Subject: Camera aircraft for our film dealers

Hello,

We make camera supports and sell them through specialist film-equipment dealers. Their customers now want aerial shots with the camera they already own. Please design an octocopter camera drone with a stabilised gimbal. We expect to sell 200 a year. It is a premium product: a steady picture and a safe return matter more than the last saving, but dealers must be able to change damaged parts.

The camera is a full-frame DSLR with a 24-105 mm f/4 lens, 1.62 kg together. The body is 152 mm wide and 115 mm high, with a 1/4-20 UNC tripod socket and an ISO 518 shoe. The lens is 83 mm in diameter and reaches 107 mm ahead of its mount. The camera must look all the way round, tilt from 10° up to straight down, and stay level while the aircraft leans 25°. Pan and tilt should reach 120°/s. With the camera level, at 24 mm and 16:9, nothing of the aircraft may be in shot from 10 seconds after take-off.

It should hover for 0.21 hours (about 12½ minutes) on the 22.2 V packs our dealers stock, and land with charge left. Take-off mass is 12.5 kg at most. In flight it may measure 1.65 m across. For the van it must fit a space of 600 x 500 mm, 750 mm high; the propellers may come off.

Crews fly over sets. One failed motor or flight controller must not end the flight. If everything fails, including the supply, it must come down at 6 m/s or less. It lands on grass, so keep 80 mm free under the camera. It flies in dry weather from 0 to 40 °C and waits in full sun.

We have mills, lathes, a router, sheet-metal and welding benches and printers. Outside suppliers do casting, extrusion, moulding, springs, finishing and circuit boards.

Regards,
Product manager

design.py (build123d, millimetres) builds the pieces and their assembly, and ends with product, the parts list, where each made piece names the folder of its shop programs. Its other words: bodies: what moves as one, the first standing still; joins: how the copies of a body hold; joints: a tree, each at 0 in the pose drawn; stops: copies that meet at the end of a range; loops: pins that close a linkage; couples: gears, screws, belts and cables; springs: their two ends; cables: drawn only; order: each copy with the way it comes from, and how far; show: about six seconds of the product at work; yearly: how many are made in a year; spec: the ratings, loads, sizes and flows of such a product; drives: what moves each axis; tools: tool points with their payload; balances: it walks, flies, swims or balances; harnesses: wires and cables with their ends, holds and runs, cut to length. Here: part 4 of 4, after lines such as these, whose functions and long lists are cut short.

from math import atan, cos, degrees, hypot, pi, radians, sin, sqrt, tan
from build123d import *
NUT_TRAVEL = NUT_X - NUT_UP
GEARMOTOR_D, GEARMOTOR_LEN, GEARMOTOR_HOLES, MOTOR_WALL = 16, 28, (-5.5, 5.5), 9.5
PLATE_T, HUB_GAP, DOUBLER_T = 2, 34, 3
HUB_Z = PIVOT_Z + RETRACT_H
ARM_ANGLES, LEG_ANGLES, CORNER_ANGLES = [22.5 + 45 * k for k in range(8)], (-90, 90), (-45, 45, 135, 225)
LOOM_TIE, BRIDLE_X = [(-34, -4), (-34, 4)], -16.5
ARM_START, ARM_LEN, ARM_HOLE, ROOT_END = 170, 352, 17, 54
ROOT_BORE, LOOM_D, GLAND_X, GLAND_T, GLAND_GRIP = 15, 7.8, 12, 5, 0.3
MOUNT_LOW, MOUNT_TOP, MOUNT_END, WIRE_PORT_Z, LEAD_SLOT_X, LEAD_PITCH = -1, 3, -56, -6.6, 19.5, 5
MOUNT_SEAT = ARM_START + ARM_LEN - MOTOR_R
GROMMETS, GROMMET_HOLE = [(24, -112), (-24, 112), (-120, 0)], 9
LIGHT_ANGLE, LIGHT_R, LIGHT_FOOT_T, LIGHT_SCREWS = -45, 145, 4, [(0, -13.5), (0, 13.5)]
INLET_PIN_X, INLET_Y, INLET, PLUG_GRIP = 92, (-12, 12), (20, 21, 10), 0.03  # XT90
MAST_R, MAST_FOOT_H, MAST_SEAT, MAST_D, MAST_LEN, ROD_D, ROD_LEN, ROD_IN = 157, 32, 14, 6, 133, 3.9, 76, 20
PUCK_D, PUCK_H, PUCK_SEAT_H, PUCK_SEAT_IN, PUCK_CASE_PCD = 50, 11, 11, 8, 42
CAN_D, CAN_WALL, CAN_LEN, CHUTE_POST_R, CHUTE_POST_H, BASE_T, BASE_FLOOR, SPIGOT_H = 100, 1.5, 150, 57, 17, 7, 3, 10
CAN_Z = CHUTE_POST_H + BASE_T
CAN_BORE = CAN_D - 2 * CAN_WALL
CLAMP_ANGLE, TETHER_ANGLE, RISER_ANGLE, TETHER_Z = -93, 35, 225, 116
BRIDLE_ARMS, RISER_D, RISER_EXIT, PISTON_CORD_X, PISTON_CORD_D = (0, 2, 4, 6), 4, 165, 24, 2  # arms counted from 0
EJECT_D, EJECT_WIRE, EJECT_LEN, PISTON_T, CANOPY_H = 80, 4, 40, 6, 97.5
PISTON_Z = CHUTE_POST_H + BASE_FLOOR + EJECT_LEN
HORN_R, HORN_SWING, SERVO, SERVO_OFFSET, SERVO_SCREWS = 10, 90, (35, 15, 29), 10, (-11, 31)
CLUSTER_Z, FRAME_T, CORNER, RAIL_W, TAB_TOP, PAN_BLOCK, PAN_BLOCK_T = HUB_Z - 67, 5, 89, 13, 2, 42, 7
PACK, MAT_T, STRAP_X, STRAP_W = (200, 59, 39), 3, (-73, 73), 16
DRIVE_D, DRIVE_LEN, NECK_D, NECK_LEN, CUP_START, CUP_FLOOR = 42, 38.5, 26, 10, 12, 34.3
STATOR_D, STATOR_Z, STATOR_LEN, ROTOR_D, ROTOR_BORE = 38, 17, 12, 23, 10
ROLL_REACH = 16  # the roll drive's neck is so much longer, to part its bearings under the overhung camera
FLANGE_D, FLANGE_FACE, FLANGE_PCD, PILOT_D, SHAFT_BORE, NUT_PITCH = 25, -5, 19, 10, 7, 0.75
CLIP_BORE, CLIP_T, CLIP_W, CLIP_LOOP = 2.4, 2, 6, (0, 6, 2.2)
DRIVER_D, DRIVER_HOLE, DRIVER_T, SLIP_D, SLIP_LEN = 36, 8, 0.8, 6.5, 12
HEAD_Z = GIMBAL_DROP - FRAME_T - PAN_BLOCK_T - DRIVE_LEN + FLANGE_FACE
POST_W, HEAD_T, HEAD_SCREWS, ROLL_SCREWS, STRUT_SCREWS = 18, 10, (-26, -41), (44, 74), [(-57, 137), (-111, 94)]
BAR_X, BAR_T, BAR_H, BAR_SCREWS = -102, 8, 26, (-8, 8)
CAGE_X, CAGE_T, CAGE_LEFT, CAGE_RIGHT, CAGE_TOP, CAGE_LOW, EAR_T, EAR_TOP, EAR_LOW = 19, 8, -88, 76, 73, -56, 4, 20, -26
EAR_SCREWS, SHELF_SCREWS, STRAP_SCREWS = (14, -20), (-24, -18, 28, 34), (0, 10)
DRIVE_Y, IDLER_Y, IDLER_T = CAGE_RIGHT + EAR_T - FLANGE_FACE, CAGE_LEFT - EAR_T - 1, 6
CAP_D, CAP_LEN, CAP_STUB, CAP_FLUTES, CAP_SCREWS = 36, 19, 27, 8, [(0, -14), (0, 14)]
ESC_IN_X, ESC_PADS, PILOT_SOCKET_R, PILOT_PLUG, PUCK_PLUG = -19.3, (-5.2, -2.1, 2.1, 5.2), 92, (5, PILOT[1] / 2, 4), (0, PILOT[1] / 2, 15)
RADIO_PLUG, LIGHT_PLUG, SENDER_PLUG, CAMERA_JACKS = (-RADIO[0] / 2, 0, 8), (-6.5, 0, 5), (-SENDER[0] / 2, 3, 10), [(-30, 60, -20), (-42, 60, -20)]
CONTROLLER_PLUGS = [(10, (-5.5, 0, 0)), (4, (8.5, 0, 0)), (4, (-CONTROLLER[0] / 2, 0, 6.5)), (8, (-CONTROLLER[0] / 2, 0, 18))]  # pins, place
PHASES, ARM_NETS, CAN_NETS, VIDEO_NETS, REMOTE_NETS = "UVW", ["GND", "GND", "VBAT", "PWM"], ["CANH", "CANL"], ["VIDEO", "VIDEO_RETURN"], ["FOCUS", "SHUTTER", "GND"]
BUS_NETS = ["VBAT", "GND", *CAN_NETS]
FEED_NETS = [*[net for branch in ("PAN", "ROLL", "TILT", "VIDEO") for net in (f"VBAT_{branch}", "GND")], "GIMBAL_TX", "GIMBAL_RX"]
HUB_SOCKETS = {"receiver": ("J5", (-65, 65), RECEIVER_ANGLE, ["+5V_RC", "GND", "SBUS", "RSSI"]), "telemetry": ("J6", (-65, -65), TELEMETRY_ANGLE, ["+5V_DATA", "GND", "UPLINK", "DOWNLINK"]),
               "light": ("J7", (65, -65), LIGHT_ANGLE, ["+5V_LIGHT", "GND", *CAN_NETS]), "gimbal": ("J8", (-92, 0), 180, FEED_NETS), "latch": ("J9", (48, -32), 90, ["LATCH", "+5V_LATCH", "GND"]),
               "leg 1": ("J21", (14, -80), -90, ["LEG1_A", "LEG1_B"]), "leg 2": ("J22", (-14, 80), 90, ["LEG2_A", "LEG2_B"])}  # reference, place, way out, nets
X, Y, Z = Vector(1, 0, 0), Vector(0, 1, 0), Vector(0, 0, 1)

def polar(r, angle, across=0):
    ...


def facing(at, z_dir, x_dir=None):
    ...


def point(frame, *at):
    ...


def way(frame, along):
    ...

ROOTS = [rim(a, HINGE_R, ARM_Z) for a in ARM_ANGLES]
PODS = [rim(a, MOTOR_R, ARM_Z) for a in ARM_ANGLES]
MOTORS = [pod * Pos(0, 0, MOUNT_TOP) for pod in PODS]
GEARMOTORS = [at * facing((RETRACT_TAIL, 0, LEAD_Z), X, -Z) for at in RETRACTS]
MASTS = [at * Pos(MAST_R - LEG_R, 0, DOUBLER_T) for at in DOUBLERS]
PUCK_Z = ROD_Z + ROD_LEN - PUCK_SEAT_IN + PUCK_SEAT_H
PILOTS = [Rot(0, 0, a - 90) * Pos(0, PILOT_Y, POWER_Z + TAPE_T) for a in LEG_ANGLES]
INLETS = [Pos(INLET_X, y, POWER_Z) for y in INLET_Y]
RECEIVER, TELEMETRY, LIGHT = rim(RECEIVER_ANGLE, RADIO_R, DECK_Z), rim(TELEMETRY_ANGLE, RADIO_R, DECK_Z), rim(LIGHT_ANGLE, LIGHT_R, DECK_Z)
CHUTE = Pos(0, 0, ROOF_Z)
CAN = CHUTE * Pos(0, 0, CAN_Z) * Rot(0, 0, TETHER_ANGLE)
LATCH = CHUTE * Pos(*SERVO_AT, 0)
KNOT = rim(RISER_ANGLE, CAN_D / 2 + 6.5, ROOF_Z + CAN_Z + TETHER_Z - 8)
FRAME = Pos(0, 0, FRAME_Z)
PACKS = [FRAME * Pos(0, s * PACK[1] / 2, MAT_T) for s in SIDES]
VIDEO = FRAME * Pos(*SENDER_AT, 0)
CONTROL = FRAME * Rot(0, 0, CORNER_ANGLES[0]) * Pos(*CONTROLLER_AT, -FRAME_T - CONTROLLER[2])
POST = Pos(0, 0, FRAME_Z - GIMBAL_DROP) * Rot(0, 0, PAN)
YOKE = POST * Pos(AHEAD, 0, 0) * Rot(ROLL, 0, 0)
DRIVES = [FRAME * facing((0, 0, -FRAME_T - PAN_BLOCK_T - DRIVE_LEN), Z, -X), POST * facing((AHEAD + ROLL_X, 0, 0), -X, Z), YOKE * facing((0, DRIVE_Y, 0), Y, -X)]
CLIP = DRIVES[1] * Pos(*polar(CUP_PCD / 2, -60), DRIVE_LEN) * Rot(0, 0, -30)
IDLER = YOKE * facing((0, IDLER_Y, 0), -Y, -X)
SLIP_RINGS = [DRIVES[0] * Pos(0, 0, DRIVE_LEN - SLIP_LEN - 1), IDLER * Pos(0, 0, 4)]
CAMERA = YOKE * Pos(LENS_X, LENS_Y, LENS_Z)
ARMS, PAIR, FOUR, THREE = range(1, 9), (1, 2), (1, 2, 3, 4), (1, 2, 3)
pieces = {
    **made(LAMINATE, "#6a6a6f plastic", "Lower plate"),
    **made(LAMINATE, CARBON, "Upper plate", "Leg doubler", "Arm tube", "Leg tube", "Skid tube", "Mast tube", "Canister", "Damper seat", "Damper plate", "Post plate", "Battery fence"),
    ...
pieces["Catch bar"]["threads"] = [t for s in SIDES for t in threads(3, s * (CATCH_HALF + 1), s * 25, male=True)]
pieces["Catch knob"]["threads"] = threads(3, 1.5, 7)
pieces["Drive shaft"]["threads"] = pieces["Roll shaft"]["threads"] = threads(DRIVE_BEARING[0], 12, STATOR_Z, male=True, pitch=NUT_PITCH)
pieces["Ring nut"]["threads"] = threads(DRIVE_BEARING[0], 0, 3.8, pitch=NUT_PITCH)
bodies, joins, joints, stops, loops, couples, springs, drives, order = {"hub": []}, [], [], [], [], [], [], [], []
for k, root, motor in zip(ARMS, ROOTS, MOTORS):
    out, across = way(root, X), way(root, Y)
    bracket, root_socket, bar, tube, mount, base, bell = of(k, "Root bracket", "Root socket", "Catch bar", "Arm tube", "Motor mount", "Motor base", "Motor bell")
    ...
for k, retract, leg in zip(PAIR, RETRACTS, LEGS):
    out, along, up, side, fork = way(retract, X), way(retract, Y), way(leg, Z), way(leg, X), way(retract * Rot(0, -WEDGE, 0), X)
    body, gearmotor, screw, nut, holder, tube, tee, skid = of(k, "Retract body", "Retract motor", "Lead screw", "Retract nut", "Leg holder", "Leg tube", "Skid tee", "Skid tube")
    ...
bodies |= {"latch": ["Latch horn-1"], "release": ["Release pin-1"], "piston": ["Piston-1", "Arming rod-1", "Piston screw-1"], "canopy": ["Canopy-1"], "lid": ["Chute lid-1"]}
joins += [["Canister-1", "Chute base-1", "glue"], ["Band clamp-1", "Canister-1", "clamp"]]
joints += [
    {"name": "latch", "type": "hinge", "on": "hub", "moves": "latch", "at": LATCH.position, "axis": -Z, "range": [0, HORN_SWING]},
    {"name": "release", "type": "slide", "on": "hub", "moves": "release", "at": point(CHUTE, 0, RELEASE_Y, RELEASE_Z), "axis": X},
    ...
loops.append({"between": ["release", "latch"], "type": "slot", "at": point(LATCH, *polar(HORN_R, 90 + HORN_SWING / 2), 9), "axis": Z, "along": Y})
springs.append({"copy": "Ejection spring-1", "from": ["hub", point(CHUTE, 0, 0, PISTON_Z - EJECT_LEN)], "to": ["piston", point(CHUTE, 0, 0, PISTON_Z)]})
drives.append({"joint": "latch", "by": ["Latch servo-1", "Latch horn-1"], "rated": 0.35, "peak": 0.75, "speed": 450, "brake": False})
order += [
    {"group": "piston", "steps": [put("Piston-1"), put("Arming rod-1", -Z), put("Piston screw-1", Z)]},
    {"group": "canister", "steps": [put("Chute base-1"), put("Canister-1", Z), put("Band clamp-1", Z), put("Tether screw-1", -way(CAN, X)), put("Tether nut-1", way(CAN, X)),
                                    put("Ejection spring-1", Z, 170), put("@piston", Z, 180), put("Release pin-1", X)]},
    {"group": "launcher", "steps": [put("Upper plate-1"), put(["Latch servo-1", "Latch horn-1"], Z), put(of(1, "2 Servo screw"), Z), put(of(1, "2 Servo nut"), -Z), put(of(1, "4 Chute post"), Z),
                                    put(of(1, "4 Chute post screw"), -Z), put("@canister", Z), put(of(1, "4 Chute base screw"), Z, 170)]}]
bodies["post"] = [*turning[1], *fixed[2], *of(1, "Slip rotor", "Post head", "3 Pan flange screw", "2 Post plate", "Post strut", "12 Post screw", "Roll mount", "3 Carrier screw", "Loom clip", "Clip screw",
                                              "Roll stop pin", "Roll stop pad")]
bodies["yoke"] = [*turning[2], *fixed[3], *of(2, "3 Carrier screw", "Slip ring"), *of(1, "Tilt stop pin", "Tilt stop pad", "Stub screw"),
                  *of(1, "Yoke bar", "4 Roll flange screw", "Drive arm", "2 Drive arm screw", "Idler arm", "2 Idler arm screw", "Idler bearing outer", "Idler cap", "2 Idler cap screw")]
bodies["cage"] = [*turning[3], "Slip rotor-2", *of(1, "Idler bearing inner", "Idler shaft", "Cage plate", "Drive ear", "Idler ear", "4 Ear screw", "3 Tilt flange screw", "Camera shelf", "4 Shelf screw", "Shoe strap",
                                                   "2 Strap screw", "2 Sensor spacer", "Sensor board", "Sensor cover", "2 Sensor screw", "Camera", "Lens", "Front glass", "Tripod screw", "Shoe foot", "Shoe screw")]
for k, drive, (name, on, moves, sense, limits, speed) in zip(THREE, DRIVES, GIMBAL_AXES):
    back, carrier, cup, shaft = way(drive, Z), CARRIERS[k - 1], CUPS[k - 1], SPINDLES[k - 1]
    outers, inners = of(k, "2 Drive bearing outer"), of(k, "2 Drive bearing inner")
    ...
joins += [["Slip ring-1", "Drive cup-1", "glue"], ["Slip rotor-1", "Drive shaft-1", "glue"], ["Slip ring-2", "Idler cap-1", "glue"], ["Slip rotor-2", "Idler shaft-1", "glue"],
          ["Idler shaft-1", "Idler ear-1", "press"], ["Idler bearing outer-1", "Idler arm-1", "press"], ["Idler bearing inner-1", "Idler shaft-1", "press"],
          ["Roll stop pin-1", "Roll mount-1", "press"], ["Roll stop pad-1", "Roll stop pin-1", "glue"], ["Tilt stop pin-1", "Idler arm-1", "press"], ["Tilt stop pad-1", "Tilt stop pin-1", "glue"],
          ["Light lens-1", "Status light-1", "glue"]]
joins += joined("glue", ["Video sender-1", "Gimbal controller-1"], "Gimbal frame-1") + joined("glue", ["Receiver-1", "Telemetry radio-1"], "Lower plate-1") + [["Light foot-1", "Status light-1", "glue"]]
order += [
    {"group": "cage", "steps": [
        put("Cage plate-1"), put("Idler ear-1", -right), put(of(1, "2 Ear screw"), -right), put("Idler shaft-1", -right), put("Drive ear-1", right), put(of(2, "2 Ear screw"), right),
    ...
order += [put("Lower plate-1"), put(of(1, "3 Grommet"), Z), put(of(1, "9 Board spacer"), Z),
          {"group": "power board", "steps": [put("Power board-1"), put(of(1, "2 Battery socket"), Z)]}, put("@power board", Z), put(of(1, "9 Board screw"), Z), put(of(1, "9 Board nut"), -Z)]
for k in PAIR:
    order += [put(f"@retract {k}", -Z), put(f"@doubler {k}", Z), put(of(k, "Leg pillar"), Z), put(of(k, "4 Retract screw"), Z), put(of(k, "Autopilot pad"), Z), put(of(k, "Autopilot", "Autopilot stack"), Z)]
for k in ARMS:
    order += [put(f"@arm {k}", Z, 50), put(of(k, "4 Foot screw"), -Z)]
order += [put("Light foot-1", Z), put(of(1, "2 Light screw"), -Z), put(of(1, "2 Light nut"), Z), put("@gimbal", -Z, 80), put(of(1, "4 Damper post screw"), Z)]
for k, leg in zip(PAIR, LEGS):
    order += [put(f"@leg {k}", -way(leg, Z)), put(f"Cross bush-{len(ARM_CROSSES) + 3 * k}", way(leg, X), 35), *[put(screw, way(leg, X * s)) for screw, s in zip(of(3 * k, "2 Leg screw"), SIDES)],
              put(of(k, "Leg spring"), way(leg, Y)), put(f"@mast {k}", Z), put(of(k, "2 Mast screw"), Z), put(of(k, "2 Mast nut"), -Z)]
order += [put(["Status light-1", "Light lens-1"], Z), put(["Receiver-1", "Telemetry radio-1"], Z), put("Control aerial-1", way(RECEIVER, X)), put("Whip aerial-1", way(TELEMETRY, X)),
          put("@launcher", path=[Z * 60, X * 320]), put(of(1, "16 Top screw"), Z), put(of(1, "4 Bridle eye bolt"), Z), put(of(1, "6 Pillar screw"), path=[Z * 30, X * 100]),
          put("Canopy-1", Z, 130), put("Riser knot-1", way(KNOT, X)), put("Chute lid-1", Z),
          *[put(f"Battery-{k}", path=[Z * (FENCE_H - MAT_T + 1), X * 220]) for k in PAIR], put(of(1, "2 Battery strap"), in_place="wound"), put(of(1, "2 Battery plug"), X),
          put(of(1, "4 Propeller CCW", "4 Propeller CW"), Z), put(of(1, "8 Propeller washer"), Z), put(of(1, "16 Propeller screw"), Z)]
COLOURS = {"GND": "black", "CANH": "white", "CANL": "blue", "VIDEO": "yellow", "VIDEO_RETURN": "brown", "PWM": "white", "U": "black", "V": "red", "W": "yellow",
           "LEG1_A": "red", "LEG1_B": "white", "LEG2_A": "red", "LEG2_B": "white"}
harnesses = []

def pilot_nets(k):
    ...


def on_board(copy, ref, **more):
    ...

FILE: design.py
def on_hub(name):
    return on_board("Power board-1", HUB_SOCKETS[name][0], keyed="by the lead's length")


def on_unit(copy, by, frame, at, out, row=Y, **more):
    return {"on": copy, "by": by, "at": point(frame, *at), "out": way(frame, Vector(out).normalized()), "row": way(frame, row), **more}


def tied(copy, frame, at, along):
    return {"tie": copy, "at": point(frame, *at), "along": way(frame, Vector(along).normalized())}


def stuck(copy, frame, at, along, by="tape"):
    return {"by": by, "on": copy, "at": point(frame, *at), "along": way(frame, along)}


def led(frame, *points):
    return [point(frame, *p) for p in points]


def colour(net):
    return "red" if net.startswith(("+", "VBAT")) else COLOURS.get(net.split(">")[-1], "orange")


def wires(nets, size, amps, signal=None, jacket=None, start=("a", 1), end=("b", 1)):
    """Pin to pin from start and end on. Rails, return and motor leads carry the amps; signal gives the size of the others."""
    loaded = [net.startswith(("+", "VBAT", "LEG")) or net in ("GND", *PHASES) for net in nets]
    return [[net, f"{start[0]}.{start[1] + n}", f"{end[0]}.{end[1] + n}", f"{size if heavy else signal or size} {jacket or colour(net)}", amps if heavy else 0.01] for n, (net, heavy) in enumerate(zip(nets, loaded))]


def fine(nets, start=("a", 1), end=("b", 1), amps=1):
    return wires(nets, "AWG28 PTFE", amps, start=start, end=end)


def cable(nets, d):
    return [{"kind": f"{len(nets)}x0.05 flex cable", "d": d, "from": "a", "to": "b", "cores": [[net, str(n), str(n), colour(net), 0.1] for n, net in enumerate(nets, 1)]}]


def loom(name, after, ends, holds, content, *runs):
    """A run lists ends, free lengths, points that the fitter leads it by, and holds; a hold that several runs share has a name."""
    for via in (run["via"] for run in runs):
        for n, step in enumerate(via):
            if isinstance(step, dict):
                via[n] = f"h{len(holds)}"
                holds[via[n]] = step
    harnesses.append({"name": name, "after": after, "ends": ends, "holds": holds, "runs": runs, "cables" if isinstance(content[0], dict) else "wires": content})


def harness(name, after, start, via, end, content, **run):
    loom(name, after, {"a": start, "b": end}, {}, content, {"via": ["a", *via, "b"], **run})


def twisted(*via):
    return {"via": [*via], "cover": "twisted"}


for k, root, pod, motor in zip(ARMS, ROOTS, PODS, MOTORS):
    controller, on_the_hub = f"Speed controller-{k}", {"after": f"Foot screw-{4 * k}"}
    harness(f"Motor leads {k}", f"Controller screw-{4 * k}", on_unit(f"Motor winding-{k}", "lead", motor, (LEAD_SLOT_X, 0, 9), -Z, pitch=LEAD_PITCH), [15],
            on_board(controller, "J2", out=Z), wires(PHASES, "AWG16 silicone", 17, jacket="black"))
    loom(f"Arm loom {k}", f"Loom gland-{k}",
         {"a": on_board("Power board-1", f"J{10 + k}", fitted_in_place=True, **on_the_hub), "b": on_board(controller, "J1", out=way(pod, Vector(-1, 0, -0.3).normalized()), after=controller),
          "throttle": on_board("Power board-1", f"J{30 + k}", fitted_in_place=True, keyed="by the lead's length", **on_the_hub)},
         {"tie": tied("Lower plate-1", root, (LOOM_TIE[0][0], 0, (LOOM_D - HUB_GAP) / 2), X) | on_the_hub},
         [["GND", "a.1", "b.2", "AWG14 silicone black", 21], [f"VBAT{k}>VBAT", "a.2", "b.3", "AWG14 silicone red", 21],
          [f"RETURN{k}>GND", "throttle.1", "b.1", "AWG26 silicone black", 0.01], [f"PWM{k}>PWM", "throttle.2", "b.4", "AWG26 silicone white", 0.01]],
         {"via": ["a", 19, "tie"]}, twisted("throttle", 33, "tie"),
         {"via": ["tie", 53, *led(root, (-8, 0, -4)), {"by": f"Loom gland-{k}", "at": point(root, GLAND_X + GLAND_T / 2, 0, 0), "along": way(root, X)},
                  380, *led(root, (35, 6.7, -1)), *led(pod, (-70, 5, -4), (MOUNT_SEAT - ARM_HOLE, 6.4, -3)), "b"], "cover": "braid"})

for k, angle, pack, inlet, pilot, mast, gearmotor in zip(PAIR, LEG_ANGLES, PACKS, INLETS, PILOTS, MASTS, GEARMOTORS):
    side, foot = Rot(0, 0, angle) * Pos(0, 0, HUB_Z), Pos(mast.position) * Rot(0, 0, RISER_ANGLE)
    harness(f"Battery lead {k}", f"Battery plug-{k}", on_unit(f"Battery-{k}", "lead", pack, (PACK[0] / 2, -INLET_Y[k - 1], 14), X, pitch=7), [70],
            on_unit(f"Battery socket-{k}", "XT90", inlet, (INLET[0] - 8.6, 0, 0), X, exit=-Z, drawn=f"Battery plug-{k}", keyed="either pack fits either socket"),
            wires(["GND", "VBAT"], "8 mm2 silicone", 45, jacket="black"))
    harness(f"Autopilot loom {k}", f"Autopilot-{k}", on_unit(f"Autopilot-{k}", "JST GH 15", pilot, PILOT_PLUG, Y, X), [32], on_board("Power board-1", f"J{2 + k}"),
            wires(pilot_nets(k)[:15 if k == 1 else 13], "AWG28 silicone", 0.36))
    harness(f"Puck lead {k}", f"Mast nut-{2 * k}", on_unit(f"Navigation puck-{k}", "lead", foot, (PUCK_D / 2 - 1, 0, PUCK_Z + 0.3), (0.4, 0, -1)),
            [85, *led(foot, (24, 0, PUCK_Z - 22)), tied(f"Mast tube-{k}", foot, (MAST_D / 2 + 1.6, 0, 132), -Z), 69, tied(f"Mast tube-{k}", foot, (MAST_D / 2 + 1.6, 0, 64), -Z),
             146, *[point(side, MAST_R - r, 0, z) - X * 9 for r, z in ((2, 40), (14, 25), (36, 22))]], on_unit(f"Autopilot-{k}", "JST GH 6", pilot, PUCK_PLUG, Y, X), cable([f"+5V_{k}", "TX", "RX", "SCL", "SDA", "GND"], 3))
    harness(f"Leg lead {k}", f"Retract screw-{4 * k}", on_hub(f"leg {k}"),
            [65, *led(side, (106, 22, 9), (112, 24, 1), (108, 24, -6)), stuck("Lower plate-1", side, (92, 23, -1.2), -X), 45, *led(side, (74, 12, -8))],
            on_unit(f"Retract motor-{k}", "solder", gearmotor, (0, 0, -GEARMOTOR_LEN), -Z, pitch=8), wires(HUB_SOCKETS[f"leg {k}"][3], "AWG26 silicone", 0.8))

for name, copy, frame, at, length in (("receiver", "Receiver-1", RECEIVER, RADIO_PLUG, 31), ("telemetry", "Telemetry radio-1", TELEMETRY, RADIO_PLUG, 31),
                                      ("light", "Status light-1", LIGHT * Pos(0, 0, LIGHT_FOOT_T), LIGHT_PLUG, 39)):
    harness(f"{name.capitalize()} lead", copy, on_hub(name), [length], on_unit(copy, "JST GH 4", frame, at, -X), wires(HUB_SOCKETS[name][3], "AWG28 silicone", 0.1))
harness("Latch lead", "Whip aerial-1", on_unit("Latch servo-1", "lead", LATCH, (SERVO_OFFSET + SERVO[0] / 2, 0, 6 - SERVO[2]), X, pitch=1), [94, *led(LATCH, (38, 10, -16), (32, 20, -9), (33, 4, -7), (34, -10, -18))],
        on_hub("latch"), wires(HUB_SOCKETS["latch"][3], "AWG28 silicone", 0.6))

STRUT = POST * facing((STRUT_SCREWS[0][0], 0, STRUT_SCREWS[0][1]), -Y, (STRUT_SCREWS[1][0] - STRUT_SCREWS[0][0], 0, STRUT_SCREWS[1][1] - STRUT_SCREWS[0][1]))
ON_BAR, UNDER_FRAME = BAR_X + BAR_T / 2 + 1.5, -FRAME_T - 2
ROLL_FEED, TILT_FEED = ["VBAT_ROLL", "GND"], ["VBAT_TILT", "GND"]


def on_controller(n, **more):
    pins, at = CONTROLLER_PLUGS[n]
    return on_unit("Gimbal controller-1", f"JST GH {pins}", CONTROL, at, *((-Z, X) if n < 2 else (-X, Z)), **more)


def on_yoke(out, mates):
    """One half of the plug pair at which the idler arm parts from the yoke's bar."""
    return on_unit("Yoke bar-1", "PicoBlade 6", YOKE, (ON_BAR + 1.5, -35, 3), out, Z, mates=mates, fitted_in_place=True)


harness("Gimbal feed", "Damper post screw-4", on_hub("gimbal") | {"fitted_in_place": True},
        [130, *led(Pos(*GROMMETS[2], HUB_Z), (4, 0, 9), (0, 0, 1), (0, -4, -35), (8, -16, -68)), stuck("Gimbal frame-1", FRAME, (-CORNER, -20, UNDER_FRAME), X),
         105, *led(CONTROL, (-22, -32, 13), (-14, -25, -2), (-7, -12, -13))], on_controller(0), wires(FEED_NETS, "AWG26 silicone", 1, "AWG28 silicone"))
harness("Video lead", "Video sender-1", on_unit("Video sender-1", "JST GH 4", VIDEO, SENDER_PLUG, -X, Z),
        [55, *led(FRAME, (-42, -84, 3)), stuck("Gimbal frame-1", FRAME, (-32, -53.5, UNDER_FRAME + 0.5), Y), 76, *led(CONTROL, (2, -19, 10), (7, -16, -6), (8.5, -7, -12))],
        on_controller(1, keyed="by a black housing"), cable(["VBAT_VIDEO", "GND", *VIDEO_NETS], 2.4))
harness("Pan feed", "Gimbal controller-1", on_controller(2, keyed="by a red housing"), [34, *led(DRIVES[0], (34, 5, 28))], on_board("Driver board-1", "J1"), fine(["VBAT_PAN>VBAT", *BUS_NETS[1:]]), cover="twisted")
harness("Pan ring leads", "Slip ring-1", on_controller(3, after="Gimbal controller-1", fitted_in_place=True), [50, *led(DRIVES[0], (28, 2, 41), (20, 0, 42), (6, 0, 42))],
        on_unit("Slip ring-1", "lead", SLIP_RINGS[0], (0, 0, SLIP_LEN), Z, pitch=0.6), fine([*ROLL_FEED, *CAN_NETS, *TILT_FEED, *VIDEO_NETS]), cover="twisted")
loom("Gimbal loom", "Idler arm screw-2",
     {"pan": on_unit("Slip rotor-1", "lead", SLIP_RINGS[0], (0, 0, -3), -Z, pitch=0.6), "roll": on_board("Driver board-2", "J1", fitted_in_place=True), "tilt": on_board("Driver board-3", "J1", fitted_in_place=True),
      "cage": on_yoke(Y, "Tilt ring leads.a")},
     {"mount": tied("Roll mount-1", DRIVES[1], (58, 0, NECK_LEN + 1.5), -X), "bar": tied("Yoke bar-1", YOKE, (ON_BAR, 30, 10), Y)},
     [*fine(["VBAT_ROLL>VBAT", *BUS_NETS[1:]], ("pan", 1), ("roll", 1)), *fine(["VBAT_TILT>VBAT", "GND"], ("pan", 5), ("tilt", 1)), *fine(CAN_NETS, ("roll", 7), ("tilt", 3)),
      *fine(BUS_NETS, ("tilt", 5), ("cage", 1), 0.05), *fine(VIDEO_NETS, ("pan", 7), ("cage", 5))],
     twisted("pan", 115, *led(POST, (0, 0, HEAD_Z - HEAD_T), (-12, 0, HEAD_Z - 16)), tied("Post strut-1", STRUT, (14, 4.5, 0), X), 43, tied("Post strut-1", STRUT, (56, 4.5, 0), X), 55, *led(DRIVES[1], (85, 0, 7)), "mount"),
     twisted("mount", 50, "roll"),
     twisted("mount", 70, *led(DRIVES[1], (34, -12, 28), (22, -14, 40)), {"by": "Loom clip-1", "at": point(CLIP, *CLIP_LOOP), "along": way(CLIP, -X)},
             115, *led(DRIVES[1], (0, 0, CUP_FLOOR), (0, 0, FLANGE_FACE - ROLL_REACH - BAR_T)), "bar"),
     twisted("bar", 31, tied("Yoke bar-1", YOKE, (ON_BAR, 60, 10), Y), 70, *led(DRIVES[2], (82, 4, 5)), stuck("Drive arm-1", DRIVES[2], (55, 15.5, NECK_LEN + 1.5), -X), 50, "tilt"),
     twisted("bar", 62, *led(YOKE, (ON_BAR + 3, 0, 10)), "cage"))
harness("Tilt ring leads", "Idler arm screw-2", on_yoke(-Y, "Gimbal loom.cage"),
        [30, tied("Yoke bar-1", YOKE, (ON_BAR, -66, 0), -Y), 140, *led(IDLER, (85, 18, 3), (30, 0, IDLER_T + CAP_LEN - 4), (6, 0, IDLER_T + CAP_LEN - 4))],
        on_unit("Slip ring-2", "lead", SLIP_RINGS[1], (0, 0, SLIP_LEN), Z, pitch=0.75), fine([*BUS_NETS, *VIDEO_NETS], amps=0.05), cover="twisted")
harness("Cage leads", "Sensor screw-2", on_unit("Slip rotor-2", "lead", SLIP_RINGS[1], (0, 0, -3), -Z, pitch=0.75), [35, *led(YOKE, (4, CAGE_LEFT + 7, 0))], on_board("Sensor board-1", "J1", fitted_in_place=True),
        fine([*BUS_NETS, *VIDEO_NETS], amps=0.05), cover="twisted")
for name, ref, nets, jack, sag in zip(("Video", "Remote"), ("J2", "J3"), (VIDEO_NETS, REMOTE_NETS), CAMERA_JACKS, (3, 0)):
    harness(f"{name} cable", "Sensor screw-2", on_board("Sensor board-1", ref),
            [138 + 2 * sag, *led(YOKE, (CAGE_X - 8, -52 - 2 * sag, -28), (4, -32, -58 - sag), (-6 + 2 * sag, 0, -66 - sag)),
             stuck("Camera shelf-1", YOKE, (3 * sag - 13, SHELF_SCREWS[2] + 3, CAGE_LOW - 4.4), Y) | {"after": "Shoe screw-1"}, 74],
            on_unit("Camera-1", "jack", CAMERA, jack, Y, X, exit=way(CAMERA, Vector(0.3, 0, -1).normalized()), keyed="by the plug's colour", after="Shoe screw-1"), cable(nets, 2.2))
for k, drive, name in zip(THREE, DRIVES, ("Pan", "Roll", "Tilt")):  # long enough to be soldered, and the board screwed in, with the stator beside the cup
    harness(f"{name} stator leads", f"Torque stator-{k}", on_unit(f"Torque stator-{k}", "lead", drive, (*polar(15.5, -33), STATOR_Z + STATOR_LEN), (-0.5, -0.8, 0.3), X, pitch=0.8),
            [36, *led(drive, *[(*polar(15, a), STATOR_Z + STATOR_LEN + 0.8) for a in (-60, -90, -130)])], on_board(f"Driver board-{k}", "J3", out=way(drive, -Y)), wires(PHASES, "AWG28 PTFE", 0.7))


def flying(turns, legs_up, **gimbal):
    return {"move": {**{f"rotor {k}": 360 * turns for k in ARMS}, **{f"leg nut {k}": legs_up * NUT_TRAVEL for k in PAIR}, **gimbal}, "seconds": 1.5, "steady": True}


def bridle_leg(k):
    """Runs from the knot round the canister's foot to its eye bolt; a leg that has less far to go lies in a bight."""
    round_to = (ARM_ANGLES[k] - RISER_ANGLE + 180) % 360 - 180
    side, bight, lift = (1 if round_to > 0 else -1), (160 + abs(round_to)) / 2, RISER_D * (0.8 + (abs(round_to) < 90))
    lay = [(66, bight * n / 6) for n in range(2, 7)] + [(74, bight), (76, (bight + abs(round_to)) / 2)] * (bight - abs(round_to) > 10) + [(88, abs(round_to))]
    return [["hub", point(KNOT, 0, side, -36), -Z], ["hub", point(KNOT, lift, 3 * side, -90), -Z], ["hub", point(CHUTE, *polar(64, RISER_ANGLE + 18 * side), lift + 8)],
            *[["hub", point(CHUTE, *polar(r, RISER_ANGLE + side * a), lift)] for r, a in lay], ["hub", point(ROOTS[k], BRIDLE_X, 0, HUB_GAP / 2 + PLATE_T + 7.2), way(ROOTS[k], X)]]


# The riser leaves by the lid's groove and forks at the knot into four equal legs to every other arm, so the aircraft hangs level and lands on its skids
EXIT = CHUTE * Rot(0, 0, RISER_EXIT) * Pos(CAN_BORE / 2, 0, CAN_Z + CAN_LEN)
riser = [[["canopy", point(EXIT, -RISER_D / 2, 0, -12), Z], ["hub", point(EXIT, 1.5, 0, 4), way(EXIT, X)], ["hub", point(EXIT, 6, 4, -12), -Z],
          ["hub", point(CHUTE, *polar(CAN_D / 2 + 4, RISER_ANGLE - 25), CAN_Z + TETHER_Z)], ["hub", point(KNOT, 0, -6, 0), way(KNOT, Y)]], *map(bridle_leg, BRIDLE_ARMS)]
lid_tether = [["hub", point(CAN, CAN_D / 2 + 1.2, 0, TETHER_Z + 3), Z], ["hub", point(CAN, CAN_D / 2 + 2, 0, CAN_LEN), Z], ["lid", point(CAN, CAN_BORE / 2 - 6, 0, CAN_LEN + 1), -Z]]
# The piston's nylon cord is tied round a web of the base and lies in one turn inside the spring; it comes taut once the spring is free
piston_cord = [*[["hub", point(CHUTE, *polar(PISTON_CORD_X, a), PISTON_Z - EJECT_LEN * (1 - a / 360)), *[Z] * (a == 0)] for a in range(0, 360, 60)], ["piston", point(CHUTE, PISTON_CORD_X, 0, PISTON_Z), Z]]

product = {
    "name": "Octocopter camera drone with gimbal",
    "yearly": 200,
    "pieces": pieces, "bodies": bodies, "joins": joins, "joints": joints, "stops": stops, "loops": loops, "couples": couples, "springs": springs, "drives": drives,
    "harnesses": harnesses, "order": order,
    "cables": [{"d": d, "finish": "black fabric", "through": cord} for d, cords in ((4, riser), (1.2, [lid_tether]), (PISTON_CORD_D, [piston_cord])) for cord in cords],
    "tools": [{"on": "Camera shelf-1", "at": CAMERA.position, "payload_kg": 0}],
    "balances": True,
    "show": [flying(3, 1, tilt=-10), flying(6, 1, pan=150, tilt=45, roll=-15), flying(9, 1, pan=-60, tilt=90, roll=20), flying(12, 0, pan=0, tilt=0, roll=0)],
    "spec": {"grams": 10600, "volts": 22.2, "watts": 1320, "run_hours": 0.21},  # the mass is an estimate for take-off with camera and packs
}
